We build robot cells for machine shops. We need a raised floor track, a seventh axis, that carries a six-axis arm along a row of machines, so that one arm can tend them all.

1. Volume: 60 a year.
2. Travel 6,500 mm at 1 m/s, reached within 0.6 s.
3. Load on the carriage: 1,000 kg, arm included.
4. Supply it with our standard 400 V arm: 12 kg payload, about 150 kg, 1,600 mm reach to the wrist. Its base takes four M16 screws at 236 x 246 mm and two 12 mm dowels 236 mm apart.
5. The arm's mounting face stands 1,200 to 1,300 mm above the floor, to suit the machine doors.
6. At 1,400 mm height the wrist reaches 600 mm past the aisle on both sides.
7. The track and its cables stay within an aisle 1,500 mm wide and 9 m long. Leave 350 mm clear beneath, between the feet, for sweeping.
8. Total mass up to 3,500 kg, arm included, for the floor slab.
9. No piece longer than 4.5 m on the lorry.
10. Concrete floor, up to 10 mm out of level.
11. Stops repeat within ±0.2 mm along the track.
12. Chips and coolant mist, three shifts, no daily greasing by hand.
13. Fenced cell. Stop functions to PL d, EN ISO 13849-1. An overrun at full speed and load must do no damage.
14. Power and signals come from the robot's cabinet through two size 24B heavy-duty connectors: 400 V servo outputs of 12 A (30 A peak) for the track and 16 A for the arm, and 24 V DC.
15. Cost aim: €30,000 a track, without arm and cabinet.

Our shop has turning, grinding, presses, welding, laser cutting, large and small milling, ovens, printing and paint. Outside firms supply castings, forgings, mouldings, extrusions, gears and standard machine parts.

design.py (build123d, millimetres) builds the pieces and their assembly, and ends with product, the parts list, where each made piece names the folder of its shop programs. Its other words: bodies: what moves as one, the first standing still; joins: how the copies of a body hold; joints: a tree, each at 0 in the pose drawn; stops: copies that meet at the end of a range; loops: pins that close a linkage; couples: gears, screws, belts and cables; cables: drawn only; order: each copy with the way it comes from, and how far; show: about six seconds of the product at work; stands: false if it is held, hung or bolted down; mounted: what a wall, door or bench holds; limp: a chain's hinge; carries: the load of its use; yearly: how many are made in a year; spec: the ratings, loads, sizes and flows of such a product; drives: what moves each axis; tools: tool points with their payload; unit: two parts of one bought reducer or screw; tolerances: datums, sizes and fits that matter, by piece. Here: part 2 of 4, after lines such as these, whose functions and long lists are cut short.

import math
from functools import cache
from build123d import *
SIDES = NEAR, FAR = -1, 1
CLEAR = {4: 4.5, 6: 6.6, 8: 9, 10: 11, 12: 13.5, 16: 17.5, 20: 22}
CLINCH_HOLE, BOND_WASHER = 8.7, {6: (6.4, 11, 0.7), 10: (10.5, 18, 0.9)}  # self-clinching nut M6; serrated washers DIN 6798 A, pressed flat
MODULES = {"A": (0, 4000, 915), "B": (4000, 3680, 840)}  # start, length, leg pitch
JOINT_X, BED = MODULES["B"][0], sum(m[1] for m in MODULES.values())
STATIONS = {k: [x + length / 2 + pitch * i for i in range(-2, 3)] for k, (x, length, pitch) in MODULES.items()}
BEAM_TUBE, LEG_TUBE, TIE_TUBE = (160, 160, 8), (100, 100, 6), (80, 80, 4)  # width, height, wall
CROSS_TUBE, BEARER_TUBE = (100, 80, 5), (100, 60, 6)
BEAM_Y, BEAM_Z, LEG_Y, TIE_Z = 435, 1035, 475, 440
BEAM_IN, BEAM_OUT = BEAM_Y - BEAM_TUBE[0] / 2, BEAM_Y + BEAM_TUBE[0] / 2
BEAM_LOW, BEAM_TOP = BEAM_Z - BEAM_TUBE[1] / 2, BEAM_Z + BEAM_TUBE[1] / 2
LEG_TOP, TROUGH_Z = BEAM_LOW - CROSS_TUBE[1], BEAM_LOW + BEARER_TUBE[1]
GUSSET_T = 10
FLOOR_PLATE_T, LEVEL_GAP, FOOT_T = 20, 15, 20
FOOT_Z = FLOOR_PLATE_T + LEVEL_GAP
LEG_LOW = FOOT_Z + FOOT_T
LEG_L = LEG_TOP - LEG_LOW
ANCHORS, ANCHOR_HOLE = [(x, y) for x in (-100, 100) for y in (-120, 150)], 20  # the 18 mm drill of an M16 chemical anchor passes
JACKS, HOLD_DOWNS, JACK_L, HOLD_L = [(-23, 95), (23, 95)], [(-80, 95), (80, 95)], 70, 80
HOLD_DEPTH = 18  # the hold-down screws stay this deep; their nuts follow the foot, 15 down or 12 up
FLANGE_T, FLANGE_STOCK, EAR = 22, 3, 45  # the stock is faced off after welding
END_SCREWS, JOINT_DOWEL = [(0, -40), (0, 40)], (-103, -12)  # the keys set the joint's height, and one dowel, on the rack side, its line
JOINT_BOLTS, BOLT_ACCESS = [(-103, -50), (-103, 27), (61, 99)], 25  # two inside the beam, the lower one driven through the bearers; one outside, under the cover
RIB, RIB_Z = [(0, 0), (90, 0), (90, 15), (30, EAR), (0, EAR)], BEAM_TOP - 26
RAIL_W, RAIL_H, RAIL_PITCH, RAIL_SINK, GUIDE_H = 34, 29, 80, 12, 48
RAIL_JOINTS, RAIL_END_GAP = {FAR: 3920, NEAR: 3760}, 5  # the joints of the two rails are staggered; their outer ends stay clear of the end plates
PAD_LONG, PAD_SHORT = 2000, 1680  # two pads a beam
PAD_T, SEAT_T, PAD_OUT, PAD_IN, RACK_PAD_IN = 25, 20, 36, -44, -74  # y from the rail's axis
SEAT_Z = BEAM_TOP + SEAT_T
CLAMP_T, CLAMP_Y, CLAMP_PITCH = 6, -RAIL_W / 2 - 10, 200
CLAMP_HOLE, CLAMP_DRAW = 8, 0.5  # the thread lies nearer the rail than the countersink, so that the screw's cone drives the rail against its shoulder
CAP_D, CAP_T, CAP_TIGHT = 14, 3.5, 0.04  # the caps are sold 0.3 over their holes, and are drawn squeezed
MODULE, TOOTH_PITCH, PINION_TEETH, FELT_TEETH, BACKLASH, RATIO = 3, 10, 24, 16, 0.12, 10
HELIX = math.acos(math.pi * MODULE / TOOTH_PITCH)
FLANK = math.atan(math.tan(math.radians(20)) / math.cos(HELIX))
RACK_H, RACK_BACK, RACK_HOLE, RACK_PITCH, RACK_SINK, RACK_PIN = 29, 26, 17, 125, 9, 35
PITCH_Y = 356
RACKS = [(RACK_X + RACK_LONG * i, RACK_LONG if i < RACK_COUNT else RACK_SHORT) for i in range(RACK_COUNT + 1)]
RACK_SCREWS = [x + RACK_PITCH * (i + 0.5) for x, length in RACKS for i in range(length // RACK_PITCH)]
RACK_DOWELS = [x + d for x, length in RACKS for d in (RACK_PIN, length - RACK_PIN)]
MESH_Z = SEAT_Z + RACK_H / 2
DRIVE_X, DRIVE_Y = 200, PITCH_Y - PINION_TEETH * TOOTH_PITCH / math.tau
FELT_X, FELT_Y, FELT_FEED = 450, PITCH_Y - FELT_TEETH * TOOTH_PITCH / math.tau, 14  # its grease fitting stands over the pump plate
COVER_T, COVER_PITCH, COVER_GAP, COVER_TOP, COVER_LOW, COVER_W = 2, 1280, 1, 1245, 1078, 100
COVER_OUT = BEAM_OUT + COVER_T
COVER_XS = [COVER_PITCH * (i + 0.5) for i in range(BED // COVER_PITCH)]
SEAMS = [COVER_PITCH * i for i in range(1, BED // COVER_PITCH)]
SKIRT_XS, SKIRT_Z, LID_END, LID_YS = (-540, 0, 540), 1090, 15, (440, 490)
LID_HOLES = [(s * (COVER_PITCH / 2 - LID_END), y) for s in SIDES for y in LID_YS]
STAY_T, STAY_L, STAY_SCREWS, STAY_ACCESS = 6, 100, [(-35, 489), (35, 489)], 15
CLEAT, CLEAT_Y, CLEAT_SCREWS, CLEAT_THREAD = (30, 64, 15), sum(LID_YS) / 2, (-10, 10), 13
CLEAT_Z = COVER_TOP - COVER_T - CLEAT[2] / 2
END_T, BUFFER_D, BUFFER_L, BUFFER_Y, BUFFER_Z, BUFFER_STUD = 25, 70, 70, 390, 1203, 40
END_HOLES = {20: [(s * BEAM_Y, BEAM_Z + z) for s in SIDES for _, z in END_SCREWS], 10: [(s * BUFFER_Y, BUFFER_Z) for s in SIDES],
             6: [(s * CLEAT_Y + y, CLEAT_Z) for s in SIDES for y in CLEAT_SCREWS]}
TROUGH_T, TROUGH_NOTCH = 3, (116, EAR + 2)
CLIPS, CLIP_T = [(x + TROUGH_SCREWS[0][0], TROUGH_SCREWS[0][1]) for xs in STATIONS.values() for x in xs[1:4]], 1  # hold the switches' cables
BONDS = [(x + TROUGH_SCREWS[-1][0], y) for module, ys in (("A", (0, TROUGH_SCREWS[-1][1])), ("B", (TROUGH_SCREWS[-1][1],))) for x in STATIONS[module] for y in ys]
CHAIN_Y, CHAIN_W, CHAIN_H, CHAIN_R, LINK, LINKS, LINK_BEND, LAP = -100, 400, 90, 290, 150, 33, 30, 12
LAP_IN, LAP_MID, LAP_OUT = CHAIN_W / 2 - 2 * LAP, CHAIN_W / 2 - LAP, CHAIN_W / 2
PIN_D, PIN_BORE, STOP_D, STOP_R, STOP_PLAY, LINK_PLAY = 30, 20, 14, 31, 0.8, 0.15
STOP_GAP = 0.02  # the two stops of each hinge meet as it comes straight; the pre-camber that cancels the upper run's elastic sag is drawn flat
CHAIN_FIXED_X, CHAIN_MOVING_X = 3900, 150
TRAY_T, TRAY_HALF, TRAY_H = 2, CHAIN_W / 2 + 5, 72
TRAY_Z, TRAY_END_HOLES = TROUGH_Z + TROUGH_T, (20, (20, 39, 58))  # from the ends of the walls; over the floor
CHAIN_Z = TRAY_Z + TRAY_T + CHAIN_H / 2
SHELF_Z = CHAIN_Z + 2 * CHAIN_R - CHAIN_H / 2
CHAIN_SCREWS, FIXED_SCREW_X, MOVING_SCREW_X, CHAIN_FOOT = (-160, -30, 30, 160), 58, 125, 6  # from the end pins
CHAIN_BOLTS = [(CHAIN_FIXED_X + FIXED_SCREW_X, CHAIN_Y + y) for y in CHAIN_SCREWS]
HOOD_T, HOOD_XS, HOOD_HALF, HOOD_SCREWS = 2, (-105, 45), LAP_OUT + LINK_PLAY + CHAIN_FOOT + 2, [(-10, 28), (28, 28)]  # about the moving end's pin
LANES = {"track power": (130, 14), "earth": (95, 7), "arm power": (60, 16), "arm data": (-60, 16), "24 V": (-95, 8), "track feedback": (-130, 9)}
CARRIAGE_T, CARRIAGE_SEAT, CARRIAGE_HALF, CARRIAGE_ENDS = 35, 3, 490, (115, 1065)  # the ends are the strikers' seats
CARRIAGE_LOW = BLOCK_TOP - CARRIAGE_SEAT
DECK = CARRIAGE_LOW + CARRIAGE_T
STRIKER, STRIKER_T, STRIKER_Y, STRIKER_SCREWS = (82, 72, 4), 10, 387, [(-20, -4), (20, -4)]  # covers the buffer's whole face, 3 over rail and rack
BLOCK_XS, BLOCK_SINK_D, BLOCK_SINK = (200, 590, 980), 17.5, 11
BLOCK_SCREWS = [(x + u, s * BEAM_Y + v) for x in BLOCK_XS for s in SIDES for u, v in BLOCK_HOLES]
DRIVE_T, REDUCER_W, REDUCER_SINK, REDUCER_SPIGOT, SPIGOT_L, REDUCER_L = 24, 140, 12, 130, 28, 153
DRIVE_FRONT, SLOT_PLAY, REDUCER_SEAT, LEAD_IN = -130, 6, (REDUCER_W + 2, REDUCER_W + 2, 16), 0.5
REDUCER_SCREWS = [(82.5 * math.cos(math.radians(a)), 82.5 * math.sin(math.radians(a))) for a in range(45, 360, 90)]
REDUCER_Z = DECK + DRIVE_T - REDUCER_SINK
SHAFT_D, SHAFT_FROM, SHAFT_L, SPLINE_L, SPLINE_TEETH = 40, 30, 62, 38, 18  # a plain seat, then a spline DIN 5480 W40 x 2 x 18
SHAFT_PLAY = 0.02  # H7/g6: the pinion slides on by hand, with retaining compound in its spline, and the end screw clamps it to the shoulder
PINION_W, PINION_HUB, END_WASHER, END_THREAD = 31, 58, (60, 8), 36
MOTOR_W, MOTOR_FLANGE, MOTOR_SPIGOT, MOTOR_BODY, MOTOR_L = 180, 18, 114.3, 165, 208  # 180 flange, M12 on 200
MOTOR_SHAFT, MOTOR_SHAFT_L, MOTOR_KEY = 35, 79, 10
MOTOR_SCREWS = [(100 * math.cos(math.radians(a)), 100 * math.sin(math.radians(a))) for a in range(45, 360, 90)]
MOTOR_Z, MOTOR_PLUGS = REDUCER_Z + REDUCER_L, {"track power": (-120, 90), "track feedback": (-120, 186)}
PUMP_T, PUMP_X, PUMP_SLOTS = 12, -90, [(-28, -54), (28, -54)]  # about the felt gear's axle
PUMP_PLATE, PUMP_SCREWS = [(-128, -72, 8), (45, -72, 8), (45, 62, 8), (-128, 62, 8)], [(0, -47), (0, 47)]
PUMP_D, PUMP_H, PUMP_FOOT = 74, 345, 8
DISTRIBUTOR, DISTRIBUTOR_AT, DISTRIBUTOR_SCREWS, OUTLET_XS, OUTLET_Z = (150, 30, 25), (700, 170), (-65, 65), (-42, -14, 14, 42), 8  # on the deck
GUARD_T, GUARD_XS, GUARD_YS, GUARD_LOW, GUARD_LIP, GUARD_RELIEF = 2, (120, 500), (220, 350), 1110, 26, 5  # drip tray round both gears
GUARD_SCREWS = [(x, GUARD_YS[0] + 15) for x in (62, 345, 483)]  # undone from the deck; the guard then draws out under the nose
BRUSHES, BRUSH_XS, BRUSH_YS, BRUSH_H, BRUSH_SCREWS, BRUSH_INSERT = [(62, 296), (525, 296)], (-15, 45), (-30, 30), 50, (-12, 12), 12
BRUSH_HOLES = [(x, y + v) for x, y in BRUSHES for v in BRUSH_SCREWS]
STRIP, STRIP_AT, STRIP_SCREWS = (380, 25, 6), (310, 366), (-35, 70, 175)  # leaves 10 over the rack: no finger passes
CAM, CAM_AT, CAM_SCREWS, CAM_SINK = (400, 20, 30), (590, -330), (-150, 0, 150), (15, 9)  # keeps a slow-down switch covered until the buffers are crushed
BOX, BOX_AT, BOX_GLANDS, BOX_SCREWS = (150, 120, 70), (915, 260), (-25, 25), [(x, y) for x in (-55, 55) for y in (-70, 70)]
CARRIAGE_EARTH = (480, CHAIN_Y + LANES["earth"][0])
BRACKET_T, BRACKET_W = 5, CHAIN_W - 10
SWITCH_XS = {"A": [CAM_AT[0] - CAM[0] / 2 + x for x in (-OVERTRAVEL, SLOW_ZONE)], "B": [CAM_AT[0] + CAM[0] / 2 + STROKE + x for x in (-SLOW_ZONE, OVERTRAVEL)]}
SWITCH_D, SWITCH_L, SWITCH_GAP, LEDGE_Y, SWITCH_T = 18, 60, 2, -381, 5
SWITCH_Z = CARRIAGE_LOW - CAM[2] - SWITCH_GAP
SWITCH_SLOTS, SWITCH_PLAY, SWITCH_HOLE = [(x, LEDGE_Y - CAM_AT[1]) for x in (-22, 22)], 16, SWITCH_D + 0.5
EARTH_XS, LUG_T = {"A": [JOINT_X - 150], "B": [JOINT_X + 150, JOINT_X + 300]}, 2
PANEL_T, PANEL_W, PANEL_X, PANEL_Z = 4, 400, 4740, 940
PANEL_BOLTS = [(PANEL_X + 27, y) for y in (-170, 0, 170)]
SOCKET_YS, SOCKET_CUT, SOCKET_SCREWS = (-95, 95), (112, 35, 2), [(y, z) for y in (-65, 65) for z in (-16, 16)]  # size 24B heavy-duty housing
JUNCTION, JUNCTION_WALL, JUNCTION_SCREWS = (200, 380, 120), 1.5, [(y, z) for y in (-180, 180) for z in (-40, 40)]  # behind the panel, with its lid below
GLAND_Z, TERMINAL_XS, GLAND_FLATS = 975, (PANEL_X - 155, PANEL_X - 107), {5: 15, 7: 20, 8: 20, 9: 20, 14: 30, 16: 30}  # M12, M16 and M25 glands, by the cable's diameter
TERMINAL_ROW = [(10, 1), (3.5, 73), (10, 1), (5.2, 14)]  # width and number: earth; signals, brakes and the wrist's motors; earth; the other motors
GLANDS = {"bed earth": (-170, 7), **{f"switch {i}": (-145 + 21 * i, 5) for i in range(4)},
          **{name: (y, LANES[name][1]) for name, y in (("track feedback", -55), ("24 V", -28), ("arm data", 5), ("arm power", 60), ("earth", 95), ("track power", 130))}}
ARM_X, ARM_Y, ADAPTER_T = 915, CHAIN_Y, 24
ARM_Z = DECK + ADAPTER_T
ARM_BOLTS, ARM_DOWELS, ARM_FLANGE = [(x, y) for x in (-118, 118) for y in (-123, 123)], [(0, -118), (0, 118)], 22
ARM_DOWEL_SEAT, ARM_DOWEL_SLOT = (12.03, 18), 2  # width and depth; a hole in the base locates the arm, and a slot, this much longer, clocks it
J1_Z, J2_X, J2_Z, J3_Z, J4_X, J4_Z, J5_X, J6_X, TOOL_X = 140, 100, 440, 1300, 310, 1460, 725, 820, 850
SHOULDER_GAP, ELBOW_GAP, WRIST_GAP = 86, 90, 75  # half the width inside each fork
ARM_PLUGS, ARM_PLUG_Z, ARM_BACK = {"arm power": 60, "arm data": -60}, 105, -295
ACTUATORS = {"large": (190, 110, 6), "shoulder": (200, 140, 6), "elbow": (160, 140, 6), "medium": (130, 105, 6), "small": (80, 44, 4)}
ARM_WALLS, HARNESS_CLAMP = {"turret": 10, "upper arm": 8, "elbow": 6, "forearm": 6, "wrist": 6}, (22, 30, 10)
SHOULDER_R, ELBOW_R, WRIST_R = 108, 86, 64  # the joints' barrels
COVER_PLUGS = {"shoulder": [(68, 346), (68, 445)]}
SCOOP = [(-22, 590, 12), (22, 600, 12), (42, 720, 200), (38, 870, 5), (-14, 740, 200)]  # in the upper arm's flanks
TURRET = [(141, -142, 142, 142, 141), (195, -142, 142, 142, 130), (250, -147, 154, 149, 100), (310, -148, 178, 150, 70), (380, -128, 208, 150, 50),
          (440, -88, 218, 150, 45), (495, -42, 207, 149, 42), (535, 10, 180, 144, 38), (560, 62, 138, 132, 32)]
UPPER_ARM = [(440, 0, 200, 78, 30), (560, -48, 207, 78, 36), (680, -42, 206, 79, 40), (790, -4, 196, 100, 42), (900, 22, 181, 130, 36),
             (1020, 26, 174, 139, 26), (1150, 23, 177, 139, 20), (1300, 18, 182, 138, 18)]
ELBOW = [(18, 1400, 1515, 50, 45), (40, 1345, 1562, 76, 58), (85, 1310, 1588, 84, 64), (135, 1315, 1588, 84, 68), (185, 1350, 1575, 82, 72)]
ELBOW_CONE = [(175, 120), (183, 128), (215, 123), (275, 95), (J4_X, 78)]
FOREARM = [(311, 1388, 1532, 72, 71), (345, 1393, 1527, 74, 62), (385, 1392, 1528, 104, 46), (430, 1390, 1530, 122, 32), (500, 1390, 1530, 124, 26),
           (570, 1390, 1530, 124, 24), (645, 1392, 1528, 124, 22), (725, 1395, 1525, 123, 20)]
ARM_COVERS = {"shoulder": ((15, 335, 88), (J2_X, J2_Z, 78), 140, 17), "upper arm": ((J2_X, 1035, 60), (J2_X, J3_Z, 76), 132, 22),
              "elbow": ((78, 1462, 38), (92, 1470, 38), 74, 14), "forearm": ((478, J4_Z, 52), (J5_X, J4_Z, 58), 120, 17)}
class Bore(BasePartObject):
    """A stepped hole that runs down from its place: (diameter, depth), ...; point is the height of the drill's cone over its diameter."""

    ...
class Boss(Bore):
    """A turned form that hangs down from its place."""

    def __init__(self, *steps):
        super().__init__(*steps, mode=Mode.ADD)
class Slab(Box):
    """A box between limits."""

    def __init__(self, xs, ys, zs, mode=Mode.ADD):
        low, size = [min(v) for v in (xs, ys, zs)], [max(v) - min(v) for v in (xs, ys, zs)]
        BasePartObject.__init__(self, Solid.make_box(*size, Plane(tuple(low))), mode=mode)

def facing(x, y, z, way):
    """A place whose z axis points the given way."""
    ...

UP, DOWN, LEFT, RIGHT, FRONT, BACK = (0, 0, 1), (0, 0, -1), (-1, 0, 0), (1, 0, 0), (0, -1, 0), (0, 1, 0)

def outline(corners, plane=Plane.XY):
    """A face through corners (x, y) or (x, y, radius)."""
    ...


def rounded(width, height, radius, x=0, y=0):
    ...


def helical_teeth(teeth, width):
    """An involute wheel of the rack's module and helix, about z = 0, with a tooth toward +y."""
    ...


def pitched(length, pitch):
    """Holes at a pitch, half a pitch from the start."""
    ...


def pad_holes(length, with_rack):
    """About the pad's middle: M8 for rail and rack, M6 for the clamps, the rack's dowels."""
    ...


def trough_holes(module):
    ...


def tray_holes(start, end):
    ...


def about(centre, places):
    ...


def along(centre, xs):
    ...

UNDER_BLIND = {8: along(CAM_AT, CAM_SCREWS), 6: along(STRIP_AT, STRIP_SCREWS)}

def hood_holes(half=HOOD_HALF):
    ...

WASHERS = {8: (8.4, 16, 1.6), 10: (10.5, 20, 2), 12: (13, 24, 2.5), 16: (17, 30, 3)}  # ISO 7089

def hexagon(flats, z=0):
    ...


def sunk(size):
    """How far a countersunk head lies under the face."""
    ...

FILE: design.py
def make_rack(length):
    """Pitch line on y = 0; its ends slope with the teeth and fall in a gap. The dowel holes are drawn as reamed on the bed."""
    half = lambda y: TOOTH_PITCH / 4 - BACKLASH / 2 + y * math.tan(FLANK)
    root, shift, end = 1.25 * MODULE, RACK_H / 2 * math.tan(HELIX), 0.1
    teeth = [(x + s * half(y), y) for x in pitched(length, TOOTH_PITCH) for s, y in ((-1, root), (-1, -MODULE), (1, -MODULE), (1, root))]
    with BuildPart() as rack:
        section = outline([(end, RACK_BACK), (end, root), *teeth, (length - end, root), (length - end, RACK_BACK)], Plane((-shift, 0, 0)))
        extrude(section, RACK_H / math.cos(HELIX), dir=(math.sin(HELIX), 0, math.cos(HELIX)))
        with Locations(*[(x, RACK_HOLE, RACK_H) for x in pitched(length, RACK_PITCH)]):
            Bore((15, RACK_SINK), (10, RACK_H))
        with Locations((RACK_PIN, RACK_HOLE, RACK_H), (length - RACK_PIN, RACK_HOLE, RACK_H)):
            Bore((8, RACK_H))
    return rack.part


def spline(z):
    """The section of the reducer's spline; its involute flanks are drawn straight."""
    root, tip = SHAFT_D / 2 - 2.2, SHAFT_D / 2 - 0.2
    turns = [(r, math.tau * (i + part) / SPLINE_TEETH) for i in range(SPLINE_TEETH) for r, part in ((root, -0.35), (tip, -0.15), (tip, 0.15), (root, 0.35))]
    return outline([(r * math.cos(a), r * math.sin(a)) for r, a in turns], Plane.XY.offset(z))


def make_pinion():
    top = REDUCER_Z - SHAFT_FROM - MESH_Z
    with BuildPart() as pinion:
        add(helical_teeth(PINION_TEETH, PINION_W))
        with Locations((0, 0, top)):
            Boss((PINION_HUB, top))
            Bore((SHAFT_D + 2, 1), (SHAFT_D, SHAFT_L - SPLINE_L + 0.5))
        extrude(spline(top), -top - PINION_W, mode=Mode.SUBTRACT)
    return pinion.part


def make_reducer_housing():
    """Output face on z = 0; ring gear, taper roller bearings and seals are inside it."""
    with BuildPart() as housing:
        with Locations((0, 0, REDUCER_L)):
            Boss((150, 66), (REDUCER_W - 4, REDUCER_L), (REDUCER_SPIGOT - 0.03, REDUCER_L + SPIGOT_L))
        chamfer(housing.edges().sort_by(Axis.Z)[0], 2 * LEAD_IN)
        extrude(outline(rounded(REDUCER_W, REDUCER_W, 15)), 20)
        extrude(outline(rounded(MOTOR_W, MOTOR_W, 14), Plane.XY.offset(REDUCER_L)), -22)
        with Locations((0, 0, REDUCER_L)):
            Bore((MOTOR_SPIGOT, 5), (60.1, 50), (90.1, 66), (60.1, 86), (112, 131), (80.1, REDUCER_L + 18), (55.1, REDUCER_L + SPIGOT_L))
        with Locations(*[(x, y, REDUCER_L) for x, y in MOTOR_SCREWS]):
            Bore((12, 22))
        with Locations(*[facing(x, y, 0, DOWN) for x, y in REDUCER_SCREWS]):
            Bore((10, 20))
    return housing.part


def make_reducer_output():
    """Planet carrier and output shaft."""
    top, end = REDUCER_L - 86.1, -SHAFT_FROM - SHAFT_L
    with BuildPart() as output:
        with Locations((0, 0, top)):
            Boss((110, 44.8), (80, top + 17.9), (55, top + SHAFT_FROM), (SHAFT_D - SHAFT_PLAY, top - end - SPLINE_L))
            Bore((20, 36))
        extrude(spline(end), SPLINE_L)
        with Locations(facing(0, 0, end, DOWN)):
            Bore((16, END_THREAD))
    return output.part


def make_reducer_input():
    """Clamping hub with its keyway and bearing, and the sun."""
    top, floor = REDUCER_L - 8, REDUCER_L - MOTOR_SHAFT_L - 2
    with BuildPart() as hub:
        with Locations((0, 0, top)):
            Boss((60, 42.05), (90, 57.95), (60, 78), (19.8, 112))
            Bore((MOTOR_SHAFT, top - floor))
        Slab((0, MOTOR_SHAFT / 2 + 3.3), (-MOTOR_KEY / 2, MOTOR_KEY / 2), (floor, top), mode=Mode.SUBTRACT)
    return hub.part


def make_motor_case():
    """Flange face on z = 0: stator, brake and encoder, with a right-angle plug for power and one for feedback."""
    w, flat = MOTOR_W / 2 - 2, 36
    with BuildPart() as case:
        extrude(outline(rounded(MOTOR_W, MOTOR_W, 14)), MOTOR_FLANGE)
        extrude(outline([(a * s, b * s, 6) for s in (1, -1) for a, b in ((w, -flat), (w, flat), (flat, w), (-flat, w))]), MOTOR_BODY)
        with Locations((0, 0, MOTOR_L)):
            Boss((104, 4), (112, MOTOR_L - MOTOR_BODY), (MOTOR_SPIGOT - 0.02, MOTOR_L + 3.2))
        for (y, z), d in zip(MOTOR_PLUGS.values(), (40, 28)):
            with Locations(facing(0, y - d / 2, z, FRONT)):
                Boss((d + 2, -y + d / 2 - 50))
            with Locations(facing(55, y, z, RIGHT)):
                Boss((d - 12, 12), (d - 2, 55))
        with Locations((0, 0, MOTOR_L - 8)):
            Bore((60.4, 8), (20.1, 45), (110.4, 55), (35.1, 75), (96.8, 175), (35.1, MOTOR_L))
        with Locations(*[(x, y, MOTOR_FLANGE) for x, y in MOTOR_SCREWS]):
            Bore((CLEAR[12], MOTOR_FLANGE))
    return case.part


def make_motor_rotor():
    """Encoder disc, brake disc, magnet drum, and the keyed shaft."""
    with BuildPart() as rotor:
        with Locations((0, 0, MOTOR_L - 8.1)):
            Boss((60, 7.8), (20, 45), (110, 54.8), (35, 75), (96, 174.8), (MOTOR_SHAFT - 0.01, MOTOR_L - 8.1 + MOTOR_SHAFT_L))
        Slab((0, MOTOR_SHAFT / 2 + 3), (0.01 - MOTOR_KEY / 2, MOTOR_KEY / 2 - 0.01), (5 - MOTOR_SHAFT_L, -14))
    return rotor.part


def make_felt_gear():
    with BuildPart() as gear:
        add(helical_teeth(FELT_TEETH, RACK_H - 1))
        Hole(6.05)
    return gear.part


def make_felt_axle():
    """Hollow, and fed from above through its M10 stud; its passage is left undrawn."""
    top = PUMP_T + FELT_FEED
    low = DECK + top - MESH_Z
    with BuildPart() as axle:
        with Locations((0, 0, top)):
            Boss((8, FELT_FEED + 1), (10, top), (18, low - RACK_H / 2 + 0.4), (12, low + RACK_H / 2 - 0.4), (20, low + RACK_H / 2 + 3))
        extrude(hexagon(13, MESH_Z - DECK - RACK_H / 2 - 3), -5)
    return axle.part


def make_lubricator():
    with BuildPart() as pump:
        extrude(outline(rounded(PUMP_D + 2, 112, 12)), PUMP_FOOT)
        with Locations((0, 0, PUMP_H)):
            Boss((PUMP_D - 4, 40), (PUMP_D - 10, 215), (PUMP_D, 235), (PUMP_D - 4, 245), (PUMP_D, PUMP_H))
        fillet(pump.edges().sort_by(Axis.Z)[-1], 18)
        with Locations(facing(PUMP_D / 2 + 14, 0, 35, RIGHT), facing(PUMP_D / 2 + 14, 0, 80, RIGHT)):  # outlet; M12 plug
            Boss((10, 8), (14, 18))
        with Locations(*[(x, y, PUMP_FOOT) for x, y in PUMP_SCREWS]):
            Bore((CLEAR[6], PUMP_FOOT))
    return pump.part


def make_distributor():
    """Inlet at its end, seven outlets, and in the eighth place the pin that shows it working."""
    with BuildPart() as block:
        Box(*DISTRIBUTOR, align=(Align.CENTER, Align.CENTER, Align.MIN))
        with Locations(*[facing(x, s * (DISTRIBUTOR[1] / 2 + 14), OUTLET_Z, (0, s, 0)) for x in OUTLET_XS for s in SIDES], facing(-DISTRIBUTOR[0] / 2 - 14, 0, OUTLET_Z, LEFT)):
            Boss((8, 7), (11, 15))
        with Locations(facing(OUTLET_XS[0], -DISTRIBUTOR[1] / 2 - 24, OUTLET_Z, FRONT)):
            Boss((3, 10))
        with Locations(*[(x, 0) for x in DISTRIBUTOR_SCREWS]):
            Hole(CLEAR[6] / 2)
    return block.part


def make_buffer():
    """Ribbed cellular polyurethane on a plate with an M10 stud."""
    r = BUFFER_D / 2
    rim = [(0, -BUFFER_STUD), (5, -BUFFER_STUD), (5, 0), (r, 0), (r, 17, 4), (r - 4, 23, 3), (r, 29, 4), (r, 41, 4), (r - 4, 47, 3), (r, 53, 4), (r, BUFFER_L, 8), (0, BUFFER_L)]
    with BuildPart() as buffer:
        revolve(outline(rim, Plane.XZ), Axis.Z)
    return buffer.part


def make_proximity_switch():
    with BuildPart() as switch:
        Boss((SWITCH_D - 2, 2), (SWITCH_D, SWITCH_L), (14, SWITCH_L + 18))
    return switch.part


def make_socket():
    """Bulkhead housing with its insert and locking levers; the panel's face is z = 0."""
    with BuildPart() as socket:
        extrude(outline(rounded(140, 43, 4)), 4)
        extrude(outline(rounded(120, 43, 4)), 29)
        extrude(outline(rounded(SOCKET_CUT[0] - 4, SOCKET_CUT[1] - 3, 3)), -16)
        extrude(outline(rounded(110, 34, 3), Plane.XY.offset(29)), -14, mode=Mode.SUBTRACT)
        with Locations(*[(x, 0, 18) for x in (-42, 42)]):
            Box(12, 55, 12)
        with Locations(*[(x, y, 4) for x, y in SOCKET_SCREWS]):
            Bore((CLEAR[4], 4))
    return socket.part


def make_junction_box():
    """About the middle of the face that lies on the connector panel; open below, with a row of glands toward the trough's window."""
    (depth, width, height), wall = JUNCTION, JUNCTION_WALL
    with BuildPart() as box:
        extrude(outline(rounded(depth, width, 4, -depth / 2)), height / 2, both=True)
        extrude(outline(rounded(depth - 2 * wall, width - 2 * wall, 4 - wall, -depth / 2), Plane.XY.offset(height / 2 - wall)), -height, mode=Mode.SUBTRACT)
        extrude(outline(rounded(width - 40, 56, 5), Plane.YZ), -wall, mode=Mode.SUBTRACT)
        with Locations(*[facing(0, y, z, RIGHT) for y, z in JUNCTION_SCREWS]):  # weld nuts
            Boss((13, 9))
            Bore((6, 9))
        for y, d in GLANDS.values():
            with Locations(facing(-depth - 26, y, GLAND_Z - PANEL_Z, LEFT)):
                Boss((GLAND_FLATS[d] - 2, 26))
                Bore((d, 26 + wall))
            with BuildSketch(Plane.YZ.offset(-depth)):
                with Locations((y, GLAND_Z - PANEL_Z)):
                    RegularPolygon(GLAND_FLATS[d] / 2, 6, major_radius=False, rotation=30)
                    Circle(d / 2, mode=Mode.SUBTRACT)
            extrude(amount=-6)
    return box.part


def make_junction_box_lid():
    depth, width, height = JUNCTION
    with BuildPart() as lid:
        extrude(outline(rounded(depth, width, 4, -depth / 2), Plane.XY.offset(-height / 2)), -2)
        extrude(outline(rounded(depth - 2 * JUNCTION_WALL, width - 2 * JUNCTION_WALL, 4 - JUNCTION_WALL, -depth / 2), Plane.XY.offset(-height / 2)), 2)
        with Locations(*[(u * (depth / 2 - 12) - depth / 2, v * (width / 2 - 12), -height / 2 - 2) for u in SIDES for v in SIDES]):
            Boss((10, 3))
    return lid.part


def make_junction_terminals():
    """A row of terminals under the box's roof; the earth terminals grip the rail."""
    (x0, x1), roof = [x - PANEL_X for x in TERMINAL_XS], JUNCTION[2] / 2 - JUNCTION_WALL
    with BuildPart() as row:
        Slab(((x0 + x1 - 35) / 2, (x0 + x1 + 35) / 2), (-180, 180), (roof - 7.5, roof))  # top-hat rail, EN 60715
        start = -sum(width * count for width, count in TERMINAL_ROW) / 2
        for width, count in TERMINAL_ROW:
            with Locations(((x0 + x1) / 2, start + width * count / 2, roof - 25)):
                with GridLocations(0, width, 1, count):
                    Box(x1 - x0, width - 0.2, 35)
            start += width * count
    return row.part


def make_terminal_box():
    length, width, height = BOX
    with BuildPart() as box:
        extrude(outline(rounded(length, width, 5)), height)
        extrude(outline(rounded(length - 20, width + 40, 5)), 3)
        extrude(outline(rounded(length - 4, width - 4, 3), Plane.XY.offset(3)), height, mode=Mode.SUBTRACT)
        with Locations(*[facing(-length / 2 - 22, y, 25, LEFT) for y in BOX_GLANDS]):
            Boss((17, 16), (21, 22))
            Bore((8, 25))
        with Locations(*[(x, y, 3) for x, y in BOX_SCREWS]):
            Bore((CLEAR[6], 3))
    return box.part


def make_terminal_box_lid():
    length, width, height = BOX
    with BuildPart() as lid:
        extrude(outline(rounded(length + 4, width + 4, 7), Plane.XY.offset(height + 2)), -12)
        extrude(outline(rounded(length, width, 5), Plane.XY.offset(height)), -12, mode=Mode.SUBTRACT)
        with Locations(*[(x * (length / 2 - 10), y * (width / 2 - 10), height + 4) for x in SIDES for y in SIDES]):
            Boss((9, 2))
    return lid.part


def make_terminal_strip():
    with BuildPart() as strip:
        Slab((-17.5, 17.5), (-50, 50), (3, 10.5))  # top-hat rail, EN 60715
        with Locations((0, 0, 28)):
            with GridLocations(0, 10, 1, 8):
                Box(48, 9, 35)
    return strip.part


# ======================================================================================== bought: cable chain
def lap_plate(pin_x, root_x, y):
    with BuildSketch(Plane.XZ.offset(-y)) as plate:
        with Locations((pin_x, 0)):
            Circle(CHAIN_H / 2 - 0.1)
        with Locations(((pin_x + root_x) / 2, 0)):
            Rectangle(abs(pin_x - root_x), CHAIN_H)
    return plate.sketch


def inner_lap(x, root_x):
    """The inner side plate of a hinge at x, with its hollow pivot and its two stop pins."""
    with BuildPart() as lap:
        extrude(lap_plate(x, root_x, LAP_IN), LINK_PLAY - LAP)
        with Locations(*[facing(x + s * STOP_R, LAP_OUT - 2, 0, BACK) for s in SIDES]):
            Boss((STOP_D, LAP))
        with Locations(facing(x, LAP_OUT, 0, BACK)):
            Boss((PIN_D, LAP + 1))
            Bore((PIN_BORE, 2 * LAP - 4))
    return lap.part


def make_chain_link():
    """From its first pivot along +x; the stop pins of the link before run in its two curved slots, which hold it straight and set the bend radius."""
    width, start = STOP_D + STOP_PLAY, math.degrees((STOP_PLAY / 2 - STOP_GAP) / STOP_R)
    with BuildPart() as link:
        extrude(lap_plate(0, 0.6 * LINK, LAP_MID + LINK_PLAY), LINK_PLAY - LAP)
        Slab((0.4 * LINK, 0.6 * LINK), (LAP_MID - 1, LAP_MID + 1), (-CHAIN_H / 2, CHAIN_H / 2))
        with BuildSketch(Plane.XZ.offset(-LAP_MID)):
            Circle(PIN_D / 2 + LINK_PLAY)
            for turn in (0, 180):
                SlotArc(Edge.make_circle(STOP_R, start_angle=turn + start, end_angle=turn + LINK_BEND), width)
        extrude(amount=-LAP, mode=Mode.SUBTRACT)
        add(inner_lap(LINK, 0.4 * LINK))
        for s in SIDES:  # crossbars, ribbed, each clipped in at both ends
            face = s * (CHAIN_H / 2 - 5)
            Slab((0.33 * LINK, 0.67 * LINK), (0, LAP_IN), (face, face - s * 9))
            for x in (LINK / 2 + 12 * i for i in (-1, 0, 1)):
                Slab((x - 3, x + 3), (0, LAP_IN - 80), (face, face - s * 3), mode=Mode.SUBTRACT)
            Slab((LINK / 2 - 8, LINK / 2 + 8), (LAP_IN - 50, LAP_IN - 25), (face, face - s * 4), mode=Mode.SUBTRACT)
        mirror(about=Plane.XZ)
        with Locations((LINK / 2, 0, 0)):  # dividers keep power from signals
            Box(20, 5, CHAIN_H - 20)
    return link.part


def strain_relief(xs):
    with BuildPart() as comb:
        Slab(xs, (-LAP_IN, LAP_IN), (-CHAIN_H / 2, 20))
        for y, d in LANES.values():
            with Locations(facing(xs[0], y, 0, RIGHT)):
                Hole(d / 2)
    return comb.part


def make_chain_fixed_end():
    low = -CHAIN_H / 2
    with BuildPart() as end:
        add(inner_lap(0, -95), rotation=(0, 180, 0))
        Slab((47, 95), (0, LAP_IN), (low, low + CHAIN_FOOT))
        mirror(about=Plane.XZ)
        add(strain_relief((75, 95)))
        with Locations(*[(FIXED_SCREW_X, y, low + CHAIN_FOOT) for y in CHAIN_SCREWS]):
            Bore((CLEAR[8], CHAIN_FOOT))
    return end.part


def make_chain_moving_end():
    low, high = -CHAIN_H / 2, CHAIN_H / 2
    with BuildPart() as end:
        extrude(outline([(-30, low, 15), (155, low), (155, low + 10), (45, high, 10), (-30, high, 15)], Plane.XZ.offset(-LAP_OUT - LINK_PLAY)), -CHAIN_FOOT)
        with Locations(facing(0, LAP_OUT + 1, 0, BACK)):
            Boss((PIN_BORE - 2 * LINK_PLAY, 18))
        Slab((55, 155), (0, LAP_OUT + 1), (low, low + CHAIN_FOOT))
        mirror(about=Plane.XZ)
        add(strain_relief((60, 80)))
        with Locations(*[facing(*place, way) for place, way in hood_holes(HOOD_HALF - HOOD_T)]):  # threaded inserts
            Bore((6, CHAIN_FOOT))
        with Locations(*[(MOVING_SCREW_X, y, low + CHAIN_FOOT) for y in CHAIN_SCREWS]):
            Bore((CLEAR[8], CHAIN_FOOT))
    return end.part


@cache
def chain_pins(travel):
    """(x, z) of every pivot: along the tray, round the loop, and back to the carriage."""
    def laid(centre):
        def at(s):
            turn = (s - CHAIN_FIXED_X + centre) / CHAIN_R
            bend = min(max(turn, 0), math.pi)
            return centre + CHAIN_R * (abs(turn - bend) - math.sin(bend)), CHAIN_Z + CHAIN_R * (1 - math.cos(bend))
        s, pins = 0, [at(0)]
        for _ in range(LINKS):
            s += LINK
            for _ in range(6):
                s += LINK - math.dist(at(s), pins[-1])
            pins.append(at(s))
        return pins
    centre = travel / 2
    for _ in range(8):
        centre += (CHAIN_MOVING_X + travel - laid(centre)[-1][0]) / 2
    return laid(centre)


def chain_headings(travel):
    pins = chain_pins(travel)
    return [math.degrees(math.atan2(abs(b[1] - a[1]), a[0] - b[0])) for a, b in zip(pins, pins[1:])]


def chain_bends(travel):
    headings = [round(h, 4) for h in chain_headings(travel)]
    return [b - a for a, b in zip([0] + headings, headings)]


# ======================================================================================== bought: the arm
def lofted(rows, upright, wall=0):
    """A smooth body through rows, upright or along x; with wall, the room inside it."""
    with BuildPart() as body:
        for place, low, high, half, radius in rows:
            middle, size = (low + high) / 2, (high - low - 2 * wall, 2 * (half - wall))
            with BuildSketch(Plane((middle, 0, place)) if upright else Plane((place, 0, middle), x_dir=(0, 0, 1), z_dir=RIGHT)):
                RectangleRounded(*size, max(radius - wall, 6))
        loft()
    return body.part


def barrel(x, z, radius, half, edge):
    with BuildPart() as drum:
        with Locations(facing(x, 0, z, BACK)):
            Cylinder(radius, 2 * half)
        fillet(drum.edges().filter_by(GeomType.CIRCLE), edge)
    return drum.part


def cover_face(name, y, grow=0.0):
    """The hull of a cover's two circles, on the plane at y."""
    (ax, az, ar), (bx, bz, br) = ARM_COVERS[name][:2]
    way, lean = math.atan2(bz - az, bx - ax), math.acos((ar - br) / math.hypot(bx - ax, bz - az))
    a, b = [lambda t, c=c: (c[0] + (c[2] + grow) * math.cos(way + t), c[1] + (c[2] + grow) * math.sin(way + t)) for c in ARM_COVERS[name][:2]]
    with BuildSketch(Plane.XZ.offset(-y)) as face:
        with BuildLine():
            ThreePointArc(a(lean), a(math.pi), a(-lean))
            Line(a(-lean), b(-lean))
            ThreePointArc(b(-lean), b(0), b(lean))
            Line(b(lean), a(lean))
        make_face()
    return face.sketch


def cover_seats(name, depth):
    """On both sides: the recess that a cover lies in, and the room behind it."""
    y = ARM_COVERS[name][2]
    with BuildPart() as seats:
        extrude(cover_face(name, y, 0.5), -40)
        extrude(cover_face(name, y, -18), depth)
        mirror(about=Plane.XZ)
    return seats.part


def cover_pads(name, depth):
    """On both sides: the thicker wall under a cover's rim."""
    with BuildPart() as pads:
        extrude(cover_face(name, ARM_COVERS[name][2] - depth, 7), -40)
        mirror(about=Plane.XZ)
    return pads.part


def make_arm_cover(name, side):
    (ax, az, ar), (bx, bz, br), y, thickness = ARM_COVERS[name]
    way = math.atan2(bz - az, bx - ax)
    screws = [(x + (r - 16) * math.cos(way + t), z + (r - 16) * math.sin(way + t)) for x, z, r, ts in ((ax, az, ar, (2.2, -2.2)), (bx, bz, br, (0.94, -0.94))) for t in ts]
    with BuildPart() as cover:
        extrude(cover_face(name, side * y), -side * thickness)
        fillet(cover.faces().sort_by(Axis.Y)[-(side == FAR)].edges(), 9)
        extrude(cover_face(name, side * y, -22), -side * (thickness - 4), mode=Mode.SUBTRACT)
        with Locations(*[facing(x, side * (y + thickness), z, (0, side, 0)) for x, z in screws]):  # sunk screw heads
            Bore((10, 2), (4, 5))
        for x, z in COVER_PLUGS.get(name, ()):  # oil plugs
            with Locations(facing(x, side * (y + thickness + 3), z, (0, side, 0))):
                Boss((26, 3))
                Bore((10, 3))
    return cover.part


def make_actuator_case(size):
    """Reducer with the joint's bearing and seal, servo motor, brake and encoder; the output face is z = 0."""
    d, length, _ = ACTUATORS[size]
    with BuildPart() as case:
        Boss((d, 0.45 * length), (0.8 * d, 0.8 * length), (0.6 * d, length))
        Bore((0.7 * d + 0.1, 0.1 * length), (0.85 * d + 0.1, 0.35 * length), (0.3 * d + 0.1, length))
    return case.part


def make_actuator_output(size):
    d, length, out = ACTUATORS[size]
    with BuildPart() as output:
        with Locations((0, 0, out)):
            Boss((0.7 * d, out + 0.1 * length + 0.05), (0.85 * d, out + 0.35 * length - 0.05), (0.3 * d, out + length - 1))
            Bore((0.2 * d, out + length))
    return output.part


class Seat(Bore):
    """The seat of an actuator, from its output face, and the room round its motor, to that depth."""

    def __init__(self, size, depth=0):
        d, length, _ = ACTUATORS[size]
        super().__init__((d, 0.45 * length), (0.95 * d, depth) if depth else (0.85 * d, length + 2))


# each actuator: size, the middle of its output face, the way that it looks, the link of its case, the link of its output
AXES = {"J1": ("large", (0, 0, J1_Z - 5), UP, "carriage", "turret"),
        "J2": ("shoulder", (J2_X, 6 - SHOULDER_GAP, J2_Z), FRONT, "upper arm", "turret"),
        "J3": ("elbow", (J2_X, 6 - ELBOW_GAP, J3_Z), FRONT, "elbow", "upper arm"),
        "J4": ("medium", (J4_X - 5, 0, J4_Z), RIGHT, "elbow", "forearm"),
        "J5": ("small", (J5_X, -WRIST_GAP - 1, J4_Z), BACK, "forearm", "wrist"),
        "J6": ("small", (J6_X - 3, 0, J4_Z), RIGHT, "wrist", "flange")}


def axis_place(name, back=0):
    _, place, way, *_ = AXES[name]
    return facing(*(Vector(place) + Vector(way) * back), way)


# where the harness passes from a hollow output into the next link, a clamp holds it; each place is on the link, looking at the output
CLAMP_SEATS = {name: axis_place(name, ACTUATORS[AXES[name][0]][2]) * Rot(180, 0, 0) for name in list(AXES)[:-1]}


def make_arm_base():
    with BuildPart() as base:
        extrude(outline(rounded(290, 300, 28)), ARM_FLANGE)
        revolve(outline([(0, 0), (138, 0), (138, 30, 10), (126, 60, 60), (126, 100, 30), (142, 122, 10), (142, J1_Z), (0, J1_Z)], Plane.XZ), Axis.Z)
        for angle in (55, 125, 235, 305):  # ribs
            extrude(outline([(120, ARM_FLANGE), (158, ARM_FLANGE), (139, 118), (120, 118)], Plane.XZ.rotated((0, 0, angle))), 6, both=True)
        extrude(outline(rounded(300, 155, 18, 0, 107.5), Plane.YZ.offset(ARM_BACK + 4)), 140)
        extrude(outline(rounded(170, 85, 12, 0, 72.5), Plane.YZ.offset(-160)), 75)
        extrude(outline(rounded(270, 125, 10, 0, 107.5), Plane.YZ.offset(ARM_BACK + 4)), 130, mode=Mode.SUBTRACT)
        extrude(outline(rounded(90, 28, 10, 0, 62), Plane.YZ.offset(-170)), 120, mode=Mode.SUBTRACT)
        Slab((-115, 25), (-25, 25), (5, 60), mode=Mode.SUBTRACT)  # the harness's way under the actuator
        with Locations(axis_place("J1")):
            Seat("large")
        with Locations((0, 0, J1_Z)):
            Bore((230, 5))
        with Locations(*[(x, y, ARM_FLANGE) for x, y in ARM_BOLTS]):
            Bore((CLEAR[16], ARM_FLANGE))
        with Locations(facing(*ARM_DOWELS[0], 0, DOWN)):
            Bore(ARM_DOWEL_SEAT)
        with BuildSketch():
            with Locations(ARM_DOWELS[1]):
                SlotCenterToCenter(ARM_DOWEL_SLOT, ARM_DOWEL_SEAT[0], rotation=90)
        extrude(amount=ARM_DOWEL_SEAT[1], mode=Mode.SUBTRACT)
    return base.part


def make_arm_connector_plate():
    with BuildPart() as plate:
        extrude(outline(rounded(296, 151, 16, 0, 107.5), Plane.YZ.offset(ARM_BACK)), 4)
        for y in ARM_PLUGS.values():
            extrude(outline(rounded(56, 94, 5, y, ARM_PLUG_Z), Plane.YZ.offset(ARM_BACK)), -14)
            extrude(outline(rounded(44, 74, 8, y, ARM_PLUG_Z), Plane.YZ.offset(ARM_BACK)), -48)
            with Locations(facing(ARM_BACK - 66, y, ARM_PLUG_Z, LEFT)):
                Boss((24, 10), (30, 20))
        with Locations(*[facing(ARM_BACK - 4, y, 107.5 + z, LEFT) for y in (-135, 0, 135) for z in (-64, 64)]):
            Boss((9, 4))
    return plate.part


def make_arm_turret():
    wall, fork = ARM_WALLS["turret"], 285
    with BuildPart() as room:
        add(lofted(TURRET[1:-1], True, wall))
        with Locations((0, 0, J1_Z + 65)):
            Boss((250, 50))
        Slab((-300, 300), (-SHOULDER_GAP - wall, SHOULDER_GAP + wall), (fork - wall, 600), mode=Mode.SUBTRACT)
        add(cover_pads("shoulder", 8), mode=Mode.SUBTRACT)
    with BuildPart() as turret:
        add(lofted(TURRET, True))
        Slab((-300, 300), (-SHOULDER_GAP, SHOULDER_GAP), (fork, 600), mode=Mode.SUBTRACT)
        add(room.part, mode=Mode.SUBTRACT)
        add(cover_seats("shoulder", 20), mode=Mode.SUBTRACT)
        with Locations(CLAMP_SEATS["J1"], CLAMP_SEATS["J2"]):
            Bore((HARNESS_CLAMP[1], 20))
    return turret.part

def make_arm_upper():
    wall, fork = ARM_WALLS["upper arm"], lambda grow: outline(rounded(2 * (ELBOW_GAP + grow), 400 + 2 * grow, 40 + grow, 0, J3_Z + 10), Plane.YZ.offset(-100))
    with BuildPart() as room:
        add(lofted(UPPER_ARM, True, wall))
        add(barrel(J2_X, J3_Z, ELBOW_R - wall, 135, 2))
        extrude(fork(wall), 400, mode=Mode.SUBTRACT)
        add(barrel(J2_X, J2_Z, SHOULDER_R - 1, SHOULDER_GAP, 2), mode=Mode.SUBTRACT)
        add(cover_pads("upper arm", 7), mode=Mode.SUBTRACT)
    with BuildPart() as scoops:
        extrude(outline(SCOOP, Plane.XZ), 150, both=True)
        add(lofted(UPPER_ARM, True, 3), mode=Mode.SUBTRACT)
    with BuildPart() as arm:
        add(lofted(UPPER_ARM, True))
        add(barrel(J2_X, J2_Z, SHOULDER_R, SHOULDER_GAP - 2, 6))
        add(barrel(J2_X, J3_Z, ELBOW_R, 143, 8))
        extrude(fork(0), 400, mode=Mode.SUBTRACT)
        add(room.part, mode=Mode.SUBTRACT)
        add(scoops.part, mode=Mode.SUBTRACT)
        add(cover_seats("upper arm", 20), mode=Mode.SUBTRACT)
        with Locations(axis_place("J2", 10)):
            Bore((ACTUATORS["shoulder"][0], 10))
        with Locations(axis_place("J2")):
            Seat("shoulder", 2 * SHOULDER_GAP - 16)
        Slab((J2_X - 40, J2_X + 40), (30, 72), (J2_Z, UPPER_ARM[1][0]), mode=Mode.SUBTRACT)  # the harness's way from J2 to J3
        with Locations(CLAMP_SEATS["J3"]):
            Bore((HARNESS_CLAMP[1], 15))
    return arm.part


def make_arm_elbow():
    wall, axis = ARM_WALLS["elbow"], Axis((0, 0, J4_Z), RIGHT)
    rim = [(x, J4_Z + r) for x, r in ELBOW_CONE]
    with BuildPart() as room:
        add(lofted(ELBOW, False, wall + 1))
        revolve(outline([(rim[1][0] - 1, J4_Z), (rim[1][0] - 1, rim[1][1] - 10), (rim[2][0], rim[2][1] - 9), (252, J4_Z + 97), (252, J4_Z)], Plane.XZ), axis)
        Slab((0, ELBOW[0][0] + wall), (-150, 150), (J3_Z, J4_Z + 150), mode=Mode.SUBTRACT)
        add(barrel(J2_X, J3_Z, ELBOW_R - 1, ELBOW_GAP, 2), mode=Mode.SUBTRACT)
        add(cover_pads("elbow", 8), mode=Mode.SUBTRACT)
    with BuildPart() as elbow:
        add(lofted(ELBOW, False))
        add(barrel(J2_X, J3_Z, ELBOW_R, ELBOW_GAP - 2, 4))
        revolve(outline([(rim[0][0], J4_Z), rim[0], (*rim[1], 8), (*rim[2], 80), (*rim[3], 150), rim[4], (J4_X, J4_Z)], Plane.XZ), axis)
        with Locations(*[facing(240, s * 109, J4_Z + u * 45, RIGHT) for s in SIDES for u in SIDES]):  # screw bosses
            Boss((26, 55))
            Bore((11, 4))
        add(room.part, mode=Mode.SUBTRACT)
        add(cover_seats("elbow", 20), mode=Mode.SUBTRACT)
        Slab((J2_X - 25, J2_X + 25), (30, 72), (J3_Z, J3_Z + 100), mode=Mode.SUBTRACT)  # the harness's way from J3 to J4
        for name, depth in (("J3", 2 * ELBOW_GAP - 14), ("J4", 60)):
            with Locations(axis_place(name, 10)):
                Bore((ACTUATORS[AXES[name][0]][0], 10))
            with Locations(axis_place(name)):
                Seat(AXES[name][0], depth)
    return elbow.part


def make_arm_forearm():
    wall, fork = ARM_WALLS["forearm"], lambda grow: outline(rounded(400 + 2 * grow, 2 * (WRIST_GAP + grow), 30 + grow, J5_X + 75), Plane.XY.offset(J4_Z))
    with BuildPart() as room:
        add(lofted(FOREARM[1:], False, wall))
        add(barrel(J5_X, J4_Z, 68 - wall, 127 - wall, 1))
        with Locations(facing(FOREARM[0][0] + 12, 0, J4_Z, LEFT)):
            Boss((110, 30))
        extrude(fork(wall), 100, both=True, mode=Mode.SUBTRACT)
        add(cover_pads("forearm", 6), mode=Mode.SUBTRACT)
        with Locations(axis_place("J5")):
            Bore((ACTUATORS["small"][0] + 2 * wall, 23))
    with BuildPart() as forearm:
        add(lofted(FOREARM, False))
        add(barrel(J5_X, J4_Z, 68, 127, 5))
        with Locations((472, 0, FOREARM[4][2] + 5)):  # service cap
            Boss((84, 3), (96, 9))
        extrude(outline(rounded(62, 150, 10, 562), Plane.XY.offset(FOREARM[4][2] + 3)), -6)  # raised panel
        extrude(fork(0), 100, both=True, mode=Mode.SUBTRACT)
        add(room.part, mode=Mode.SUBTRACT)
        add(cover_seats("forearm", 16), mode=Mode.SUBTRACT)
        with Locations(axis_place("J5", 2)):
            Bore((ACTUATORS["small"][0], 2))
        with Locations(axis_place("J5")):
            Seat("small")
        with Locations(CLAMP_SEATS["J4"]):
            Bore((HARNESS_CLAMP[1], 20))
    return forearm.part


def make_arm_wrist():
    wall = ARM_WALLS["wrist"]
    with BuildPart() as wrist:
        add(barrel(J5_X, J4_Z, WRIST_R, WRIST_GAP - 3, 10))
        revolve(outline([(J5_X, J4_Z), (J5_X, J4_Z + 54), (J6_X - 35, J4_Z + 54, 20), (J6_X - 20, J4_Z + 62, 10), (J6_X, J4_Z + 62), (J6_X, J4_Z)], Plane.XZ), Axis((0, 0, J4_Z), RIGHT))
        add(barrel(J5_X, J4_Z, WRIST_R - wall, WRIST_GAP - 3 - wall, 4), mode=Mode.SUBTRACT)
        with Locations(facing(J6_X - 28, 0, J4_Z, RIGHT)):
            Bore((2 * (54 - wall), 50))
        with Locations(CLAMP_SEATS["J5"]):
            Bore((HARNESS_CLAMP[1], 15))
        with Locations(axis_place("J6", 3)):
            Bore((ACTUATORS["small"][0], 3))
        with Locations(axis_place("J6")):
            Seat("small")
    return wrist.part


def make_arm_flange():
    """Tool face ISO 9409-1-50-4-M6."""
    with BuildPart() as flange:
        with Locations(facing(TOOL_X, 0, J4_Z, RIGHT)):
            Boss((63, 8), (112, 12), (122, TOOL_X - J6_X - 1))
            Bore((31.5, 6))
            with PolarLocations(25, 4, 45):
                Bore((6, 12))
            with Locations((25, 0)):
                Bore((6, 8))
        with BuildSketch(Plane.YZ.offset(J6_X + 1)):
            with Locations((0, J4_Z)):
                Circle(57)
                Circle(29, mode=Mode.SUBTRACT)
        extrude(amount=16, mode=Mode.SUBTRACT)
    return flange.part


# ======================================================================================== where the copies stand
def turned(side):
    """Pieces are drawn for the far side; the near side's are turned half round."""
    return Rot(0, 0, 90 * (side - 1))


def on(z, places, way=UP):
    return [facing(x, y, z, way) for x, y in places]


def module_of(x):
    return "AB"[x > JOINT_X]


ALL_STATIONS = STATIONS["A"] + STATIONS["B"]
FEET = [Pos(x, s * LEG_Y, 0) * turned(s) for x in ALL_STATIONS for s in SIDES]
BEAM_ENDS = [(x + length * (way > 0), way, s) for x, length, _ in MODULES.values() for way in SIDES for s in SIDES]  # face, the way it looks, side
FLANGES = [Location(Plane((x - way * FLANGE_T, s * BEAM_Y, BEAM_Z), x_dir=(0, s, 0), z_dir=(way, 0, 0))) for x, way, s in BEAM_ENDS]
DRILLED, TAPPED = [[f for f, (_, way, s) in zip(FLANGES, BEAM_ENDS) if way * s == hand] for hand in (1, -1)]
JOINT = [f for f in DRILLED if abs(f.position.X - JOINT_X) < 2 * FLANGE_T]  # the far flange of module A, the near one of B
END_PLATES = [Location(Plane((x, 0, 0), x_dir=(0, way, 0), z_dir=(way, 0, 0))) for x, way in ((0, -1), (BED, 1))]
PADS = [(PAD_LONG * (i + 0.5), PAD_LONG) for i in range(3)] + [(BED - PAD_SHORT / 2, PAD_SHORT)]
pad_place = lambda x, side: Pos(x, side * BEAM_Y, BEAM_TOP) * turned(side)
CLAMPS = [pad_place(x, s) * Pos(u, v, SEAT_T) for x, length in PADS for s in SIDES for u, v in pad_holes(length, s == FAR)[1]]
rail_place = lambda side, way: Pos(RAIL_JOINTS[side], side * BEAM_Y, SEAT_Z) * turned(way)
RAIL_HOLES = [(x, s * BEAM_Y) for s in SIDES for x in pitched(BED, RAIL_PITCH)]
COVERS = [Pos(x, 0, 0) * turned(s) for s in SIDES for x in COVER_XS]
STAYS = [Pos(x, 0, 0) * turned(s) for s in SIDES for x in SEAMS]
SWITCHES = [(x, CAM_AT[1]) for xs in SWITCH_XS.values() for x in xs]
BOND_A, BOND_B, EARTH_IN = EARTH_XS["A"] + EARTH_XS["B"]
EARTHS = [Pos(x, LEDGE_Y, BEAM_TOP) * Rot(0, 0, 180 * (x == BOND_B)) for x in (BOND_A, BOND_B, EARTH_IN)] + [Pos(*CARRIAGE_EARTH, DECK) * Rot(0, 0, 180)]
ACROSS = Pos(0, CHAIN_Y, 0) * Rot(0, 0, -90)
SOCKETS = [Location(Plane((PANEL_X + PANEL_T, CHAIN_Y + y, PANEL_Z), x_dir=BACK, z_dir=RIGHT)) for y in SOCKET_YS]
DRIVE, PUMP, ARM = Pos(DRIVE_X, DRIVE_Y, 0), Pos(FELT_X, FELT_Y, 0), Pos(ARM_X, ARM_Y, ARM_Z)
JUNCTION_AT, MOVING_END = Pos(PANEL_X, CHAIN_Y, PANEL_Z), Pos(CHAIN_MOVING_X, CHAIN_Y, CHAIN_Z + 2 * CHAIN_R)
JUNCTION_FIXINGS = [JUNCTION_AT * facing(PANEL_T, y, z, RIGHT) for y, z in JUNCTION_SCREWS]
STRIKERS = [Location(Plane((x, s * STRIKER_Y, BUFFER_Z), x_dir=(0, way, 0), z_dir=(way, 0, 0))) for x, way in zip(CARRIAGE_ENDS, SIDES) for s in SIDES]
PINION_LOW = MESH_Z - PINION_W / 2
TROUGH_PLACES = [p for module in MODULES for p in trough_holes(module)[0][1]]
CHAIN_ENDS = [(x, y, TRAY_Z + TRAY_T, TROUGH_T + TRAY_T) for x, y in CHAIN_BOLTS] + [(CHAIN_MOVING_X + MOVING_SCREW_X, CHAIN_Y + y, SHELF_Z, BRACKET_T) for y in CHAIN_SCREWS]
IN_TRAY = tray_holes(0, JOINT_X)[0][1]
on_sheet = lambda x, y: TRAY_Z + TRAY_T * ((x, y) in IN_TRAY)
at_feet = lambda places, z: [foot * Pos(x, y, z) for foot in FEET for x, y in places]
at_ends = lambda size, z: [plate * Pos(x, y, z) for plate in END_PLATES for x, y in END_HOLES[size]]

JUNCTION_PIECES = "Junction box", "Junction terminals", "Junction box lid"

PLACES = {
    # welded modules
    **{f"Beam {m} {name}": [Pos(0, s * BEAM_Y, BEAM_Z)] for m in MODULES for name, s in (("near", NEAR), ("far", FAR))},
    "Beam flange": DRILLED, "Beam flange tapped": TAPPED,
    "Flange rib": [Location(Plane((x - way * FLANGE_T, s * BEAM_IN, RIB_Z + GUSSET_T * (way * s < 0)), x_dir=(-way, 0, 0), z_dir=(0, 0, way * s))) for x, way, s in BEAM_ENDS],
    "Cross member": [Pos(x, 0, BEAM_LOW - CROSS_TUBE[1] / 2) * Rot(0, 0, 90) for x in ALL_STATIONS],
    "Trough bearer": [Pos(x, 0, BEAM_LOW + BEARER_TUBE[1] / 2) * Rot(0, 0, 90) for x in ALL_STATIONS],
    "Leg tab": [foot * Pos(0, BEAM_OUT - LEG_Y + GUSSET_T, LEG_TOP) * Rot(90, 0, 0) for foot in FEET],
    "Leg": [foot * Location(Plane((0, 0, LEG_LOW + LEG_L / 2), x_dir=UP, z_dir=BACK)) for foot in FEET],
    "Cross tie": [Pos(x, 0, TIE_Z) * Rot(0, 0, 90) for x in ALL_STATIONS],
    **{f"Tie {m}": [Pos((a + b) / 2, s * LEG_Y, TIE_Z) for a, b in zip(xs, xs[1:]) for s in SIDES] for m, xs in STATIONS.items()},
    "Foot plate": at_feet([(0, 0)], FOOT_Z),
    "Foot gusset": [foot * Pos(0, -LEG_TUBE[0] / 2, LEG_LOW) * Rot(90, 0, 0) for foot in FEET],
    "Foot cheek": [foot * Location(Plane.YZ.offset(s * (LEG_TUBE[0] + GUSSET_T) / 2 - GUSSET_T / 2)) * Pos(0, LEG_LOW) for foot in FEET for s in SIDES],
    **{f"{kind} pad {name}": [pad_place(x, s) for x, n in PADS if n == length] for kind, s in (("Rail", NEAR), ("Rack", FAR)) for name, length in (("long", PAD_LONG), ("short", PAD_SHORT))},
    # floor fixing and joint
    "Floor plate": FEET,
    "Anchor": at_feet(ANCHORS, FLOOR_PLATE_T),
    "Levelling screw": at_feet(JACKS, FLOOR_PLATE_T + JACK_L),
    "Levelling nut": at_feet(JACKS, LEG_LOW),
    "Hold-down screw": at_feet(HOLD_DOWNS, FLOOR_PLATE_T - HOLD_DEPTH + HOLD_L),
    "Hold-down nut": at_feet(HOLD_DOWNS, LEG_LOW),
    "Joint key": [f * Pos(0, 0, FLANGE_T) for f in JOINT],
    "Joint dowel": [JOINT[0] * Pos(*JOINT_DOWEL, FLANGE_T - 20)],
    "Joint bolt": [f * facing(*p, 0, DOWN) for f in JOINT for p in JOINT_BOLTS],
    # trough
    "Trough floor A": [Pos(0, 0, TROUGH_Z)], "Trough floor B": [Pos(0, 0, TROUGH_Z)], "Chain tray outer": [Pos()], "Chain tray inner": [Pos()],
    "Trough screw": [Pos(x, y, on_sheet(x, y) + CLIP_T * ((x, y) in CLIPS) + BOND_WASHER[6][2] * ((x, y) in BONDS)) for x, y in TROUGH_PLACES],
    "Bonding washer": [Pos(x, y, on_sheet(x, y)) for x, y in BONDS] + JUNCTION_FIXINGS,
    "Cable clip": [Pos(x, y, TRAY_Z) for x, y in CLIPS], "Window edging": [Pos(0, 0, TROUGH_Z)],
    "Connector panel": [ACROSS], "Socket": SOCKETS,
    **{name: [JUNCTION_AT] for name in JUNCTION_PIECES}, "Junction box screw": [f * Pos(0, 0, BOND_WASHER[6][2]) for f in JUNCTION_FIXINGS],
    "Socket screw": [s * Pos(x, y, 4) for s in SOCKETS for x, y in SOCKET_SCREWS],
    "Panel bolt": on(TRAY_Z, about((0, CHAIN_Y), PANEL_BOLTS)), "Panel nut": on(TROUGH_Z - PANEL_T, about((0, CHAIN_Y), PANEL_BOLTS), DOWN),
    "Chain washer": [Pos(x, y, z + CHAIN_FOOT) for x, y, z, _ in CHAIN_ENDS], "Chain bolt": [Pos(x, y, z + CHAIN_FOOT + WASHERS[8][2]) for x, y, z, _ in CHAIN_ENDS],
    "Chain nut": [facing(x, y, z - sheet, DOWN) for x, y, z, sheet in CHAIN_ENDS],
    "Switch bracket": [Pos(x, y, BEAM_TOP) for x, y in SWITCHES],
    "Switch screw": on(BEAM_TOP + SWITCH_T, [p for s in SWITCHES for p in about(s, SWITCH_SLOTS)]),
    "Proximity switch": on(SWITCH_Z, SWITCHES),
    "Switch nut": on(BEAM_TOP + SWITCH_T, SWITCHES) + on(BEAM_TOP, SWITCHES, DOWN),
    "Earth lug": EARTHS, "Earth screw": [e * Pos(0, 0, LUG_T) for e in EARTHS],
    # guideway and rack
    "Rail long": [rail_place(FAR, -1), rail_place(NEAR, 1)],
    "Rail short": [rail_place(FAR, 1), rail_place(NEAR, -1)],
    "Rail clamp": [c * Pos(0, -CLAMP_DRAW, 0) for c in CLAMPS], "Clamp screw": [c * Pos(0, 0, CLAMP_T + CLAMP_DRAW - sunk(6)) for c in CLAMPS],
    "Rail screw": on(SEAT_Z + RAIL_H - RAIL_SINK, RAIL_HOLES),
    "Rail cap": on(SEAT_Z + RAIL_H - CAP_T, RAIL_HOLES),
    "Rack long": [Pos(x, PITCH_Y, SEAT_Z) for x, _ in RACKS[:-1]], "Rack short": [Pos(RACKS[-1][0], PITCH_Y, SEAT_Z)],
    "Rack screw": on(SEAT_Z + RACK_H - RACK_SINK, [(x, PITCH_Y + RACK_HOLE) for x in RACK_SCREWS]),
    "Rack dowel": on(SEAT_Z + RACK_H - 40, [(x, PITCH_Y + RACK_HOLE) for x in RACK_DOWELS]),
    # ends and covers
    "End plate": END_PLATES, "End screw": at_ends(20, END_T),
    "Buffer": [p * Rot(180, 0, 0) for p in at_ends(10, 0)], "Buffer washer": at_ends(10, END_T), "Buffer nut": at_ends(10, END_T + WASHERS[10][2]),
    "Cover cleat": [Pos(x - way * CLEAT[0] / 2, s * CLEAT_Y, CLEAT_Z) * turned(-way) for x, way in ((0, -1), (BED, 1)) for s in SIDES],
    "Cleat screw": at_ends(6, END_T),
    "Cover stay": STAYS, "Stay screw": [s * Pos(x, y, BEAM_TOP + STAY_T) for s in STAYS for x, y in STAY_SCREWS],
    "Cover": COVERS,
    "Cover screw": [c * Pos(x, y, COVER_TOP) for c in COVERS for x, y in LID_HOLES],
    "Skirt screw": [c * facing(x, COVER_OUT, SKIRT_Z, BACK) for c in COVERS for x in SKIRT_XS],
    "Chain fixed end": [Pos(CHAIN_FIXED_X, CHAIN_Y, CHAIN_Z)],
    "Chain link": [Pos(x, CHAIN_Y, z) * Rot(0, 180 + a, 0) for (x, z), a in zip(chain_pins(0), chain_headings(0))],
}
ON_CARRIAGE = {
    "Runner block": [Pos(x, s * BEAM_Y, SEAT_Z) * Rot(0, 0, 180 * (x == BLOCK_XS[-1])) for x in BLOCK_XS for s in SIDES],
    "Carriage plate": [Pos(0, 0, CARRIAGE_LOW)], "Block screw": on(DECK - BLOCK_SINK, BLOCK_SCREWS),
    "Switch cam": [Pos(*CAM_AT, CARRIAGE_LOW) * Rot(180, 0, 0)], "Cam screw": on(CARRIAGE_LOW - CAM[2] + CAM_SINK[1], UNDER_BLIND[8], DOWN),
    "Striker": STRIKERS, "Striker screw": [s * Pos(x, y, STRIKER_T - sunk(8)) for s in STRIKERS for x, y in STRIKER_SCREWS],
    "Grease distributor": [Pos(*DISTRIBUTOR_AT, DECK)], "Distributor screw": on(DECK + DISTRIBUTOR[2], along(DISTRIBUTOR_AT, DISTRIBUTOR_SCREWS)),
    "Gear guard": [Pos()], "Guard nut": on(CARRIAGE_LOW - GUARD_T, GUARD_SCREWS, DOWN), "Guard screw": on(DECK, GUARD_SCREWS),
    "Rack brush": [Pos(x, y, CARRIAGE_LOW) for x, y in BRUSHES], "Brush screw": on(DECK, BRUSH_HOLES),
    "Finger strip": [Pos(*STRIP_AT, CARRIAGE_LOW) * Rot(180, 0, 0)], "Strip screw": on(CARRIAGE_LOW - STRIP[2] + sunk(6), along(STRIP_AT, STRIP_SCREWS), DOWN),
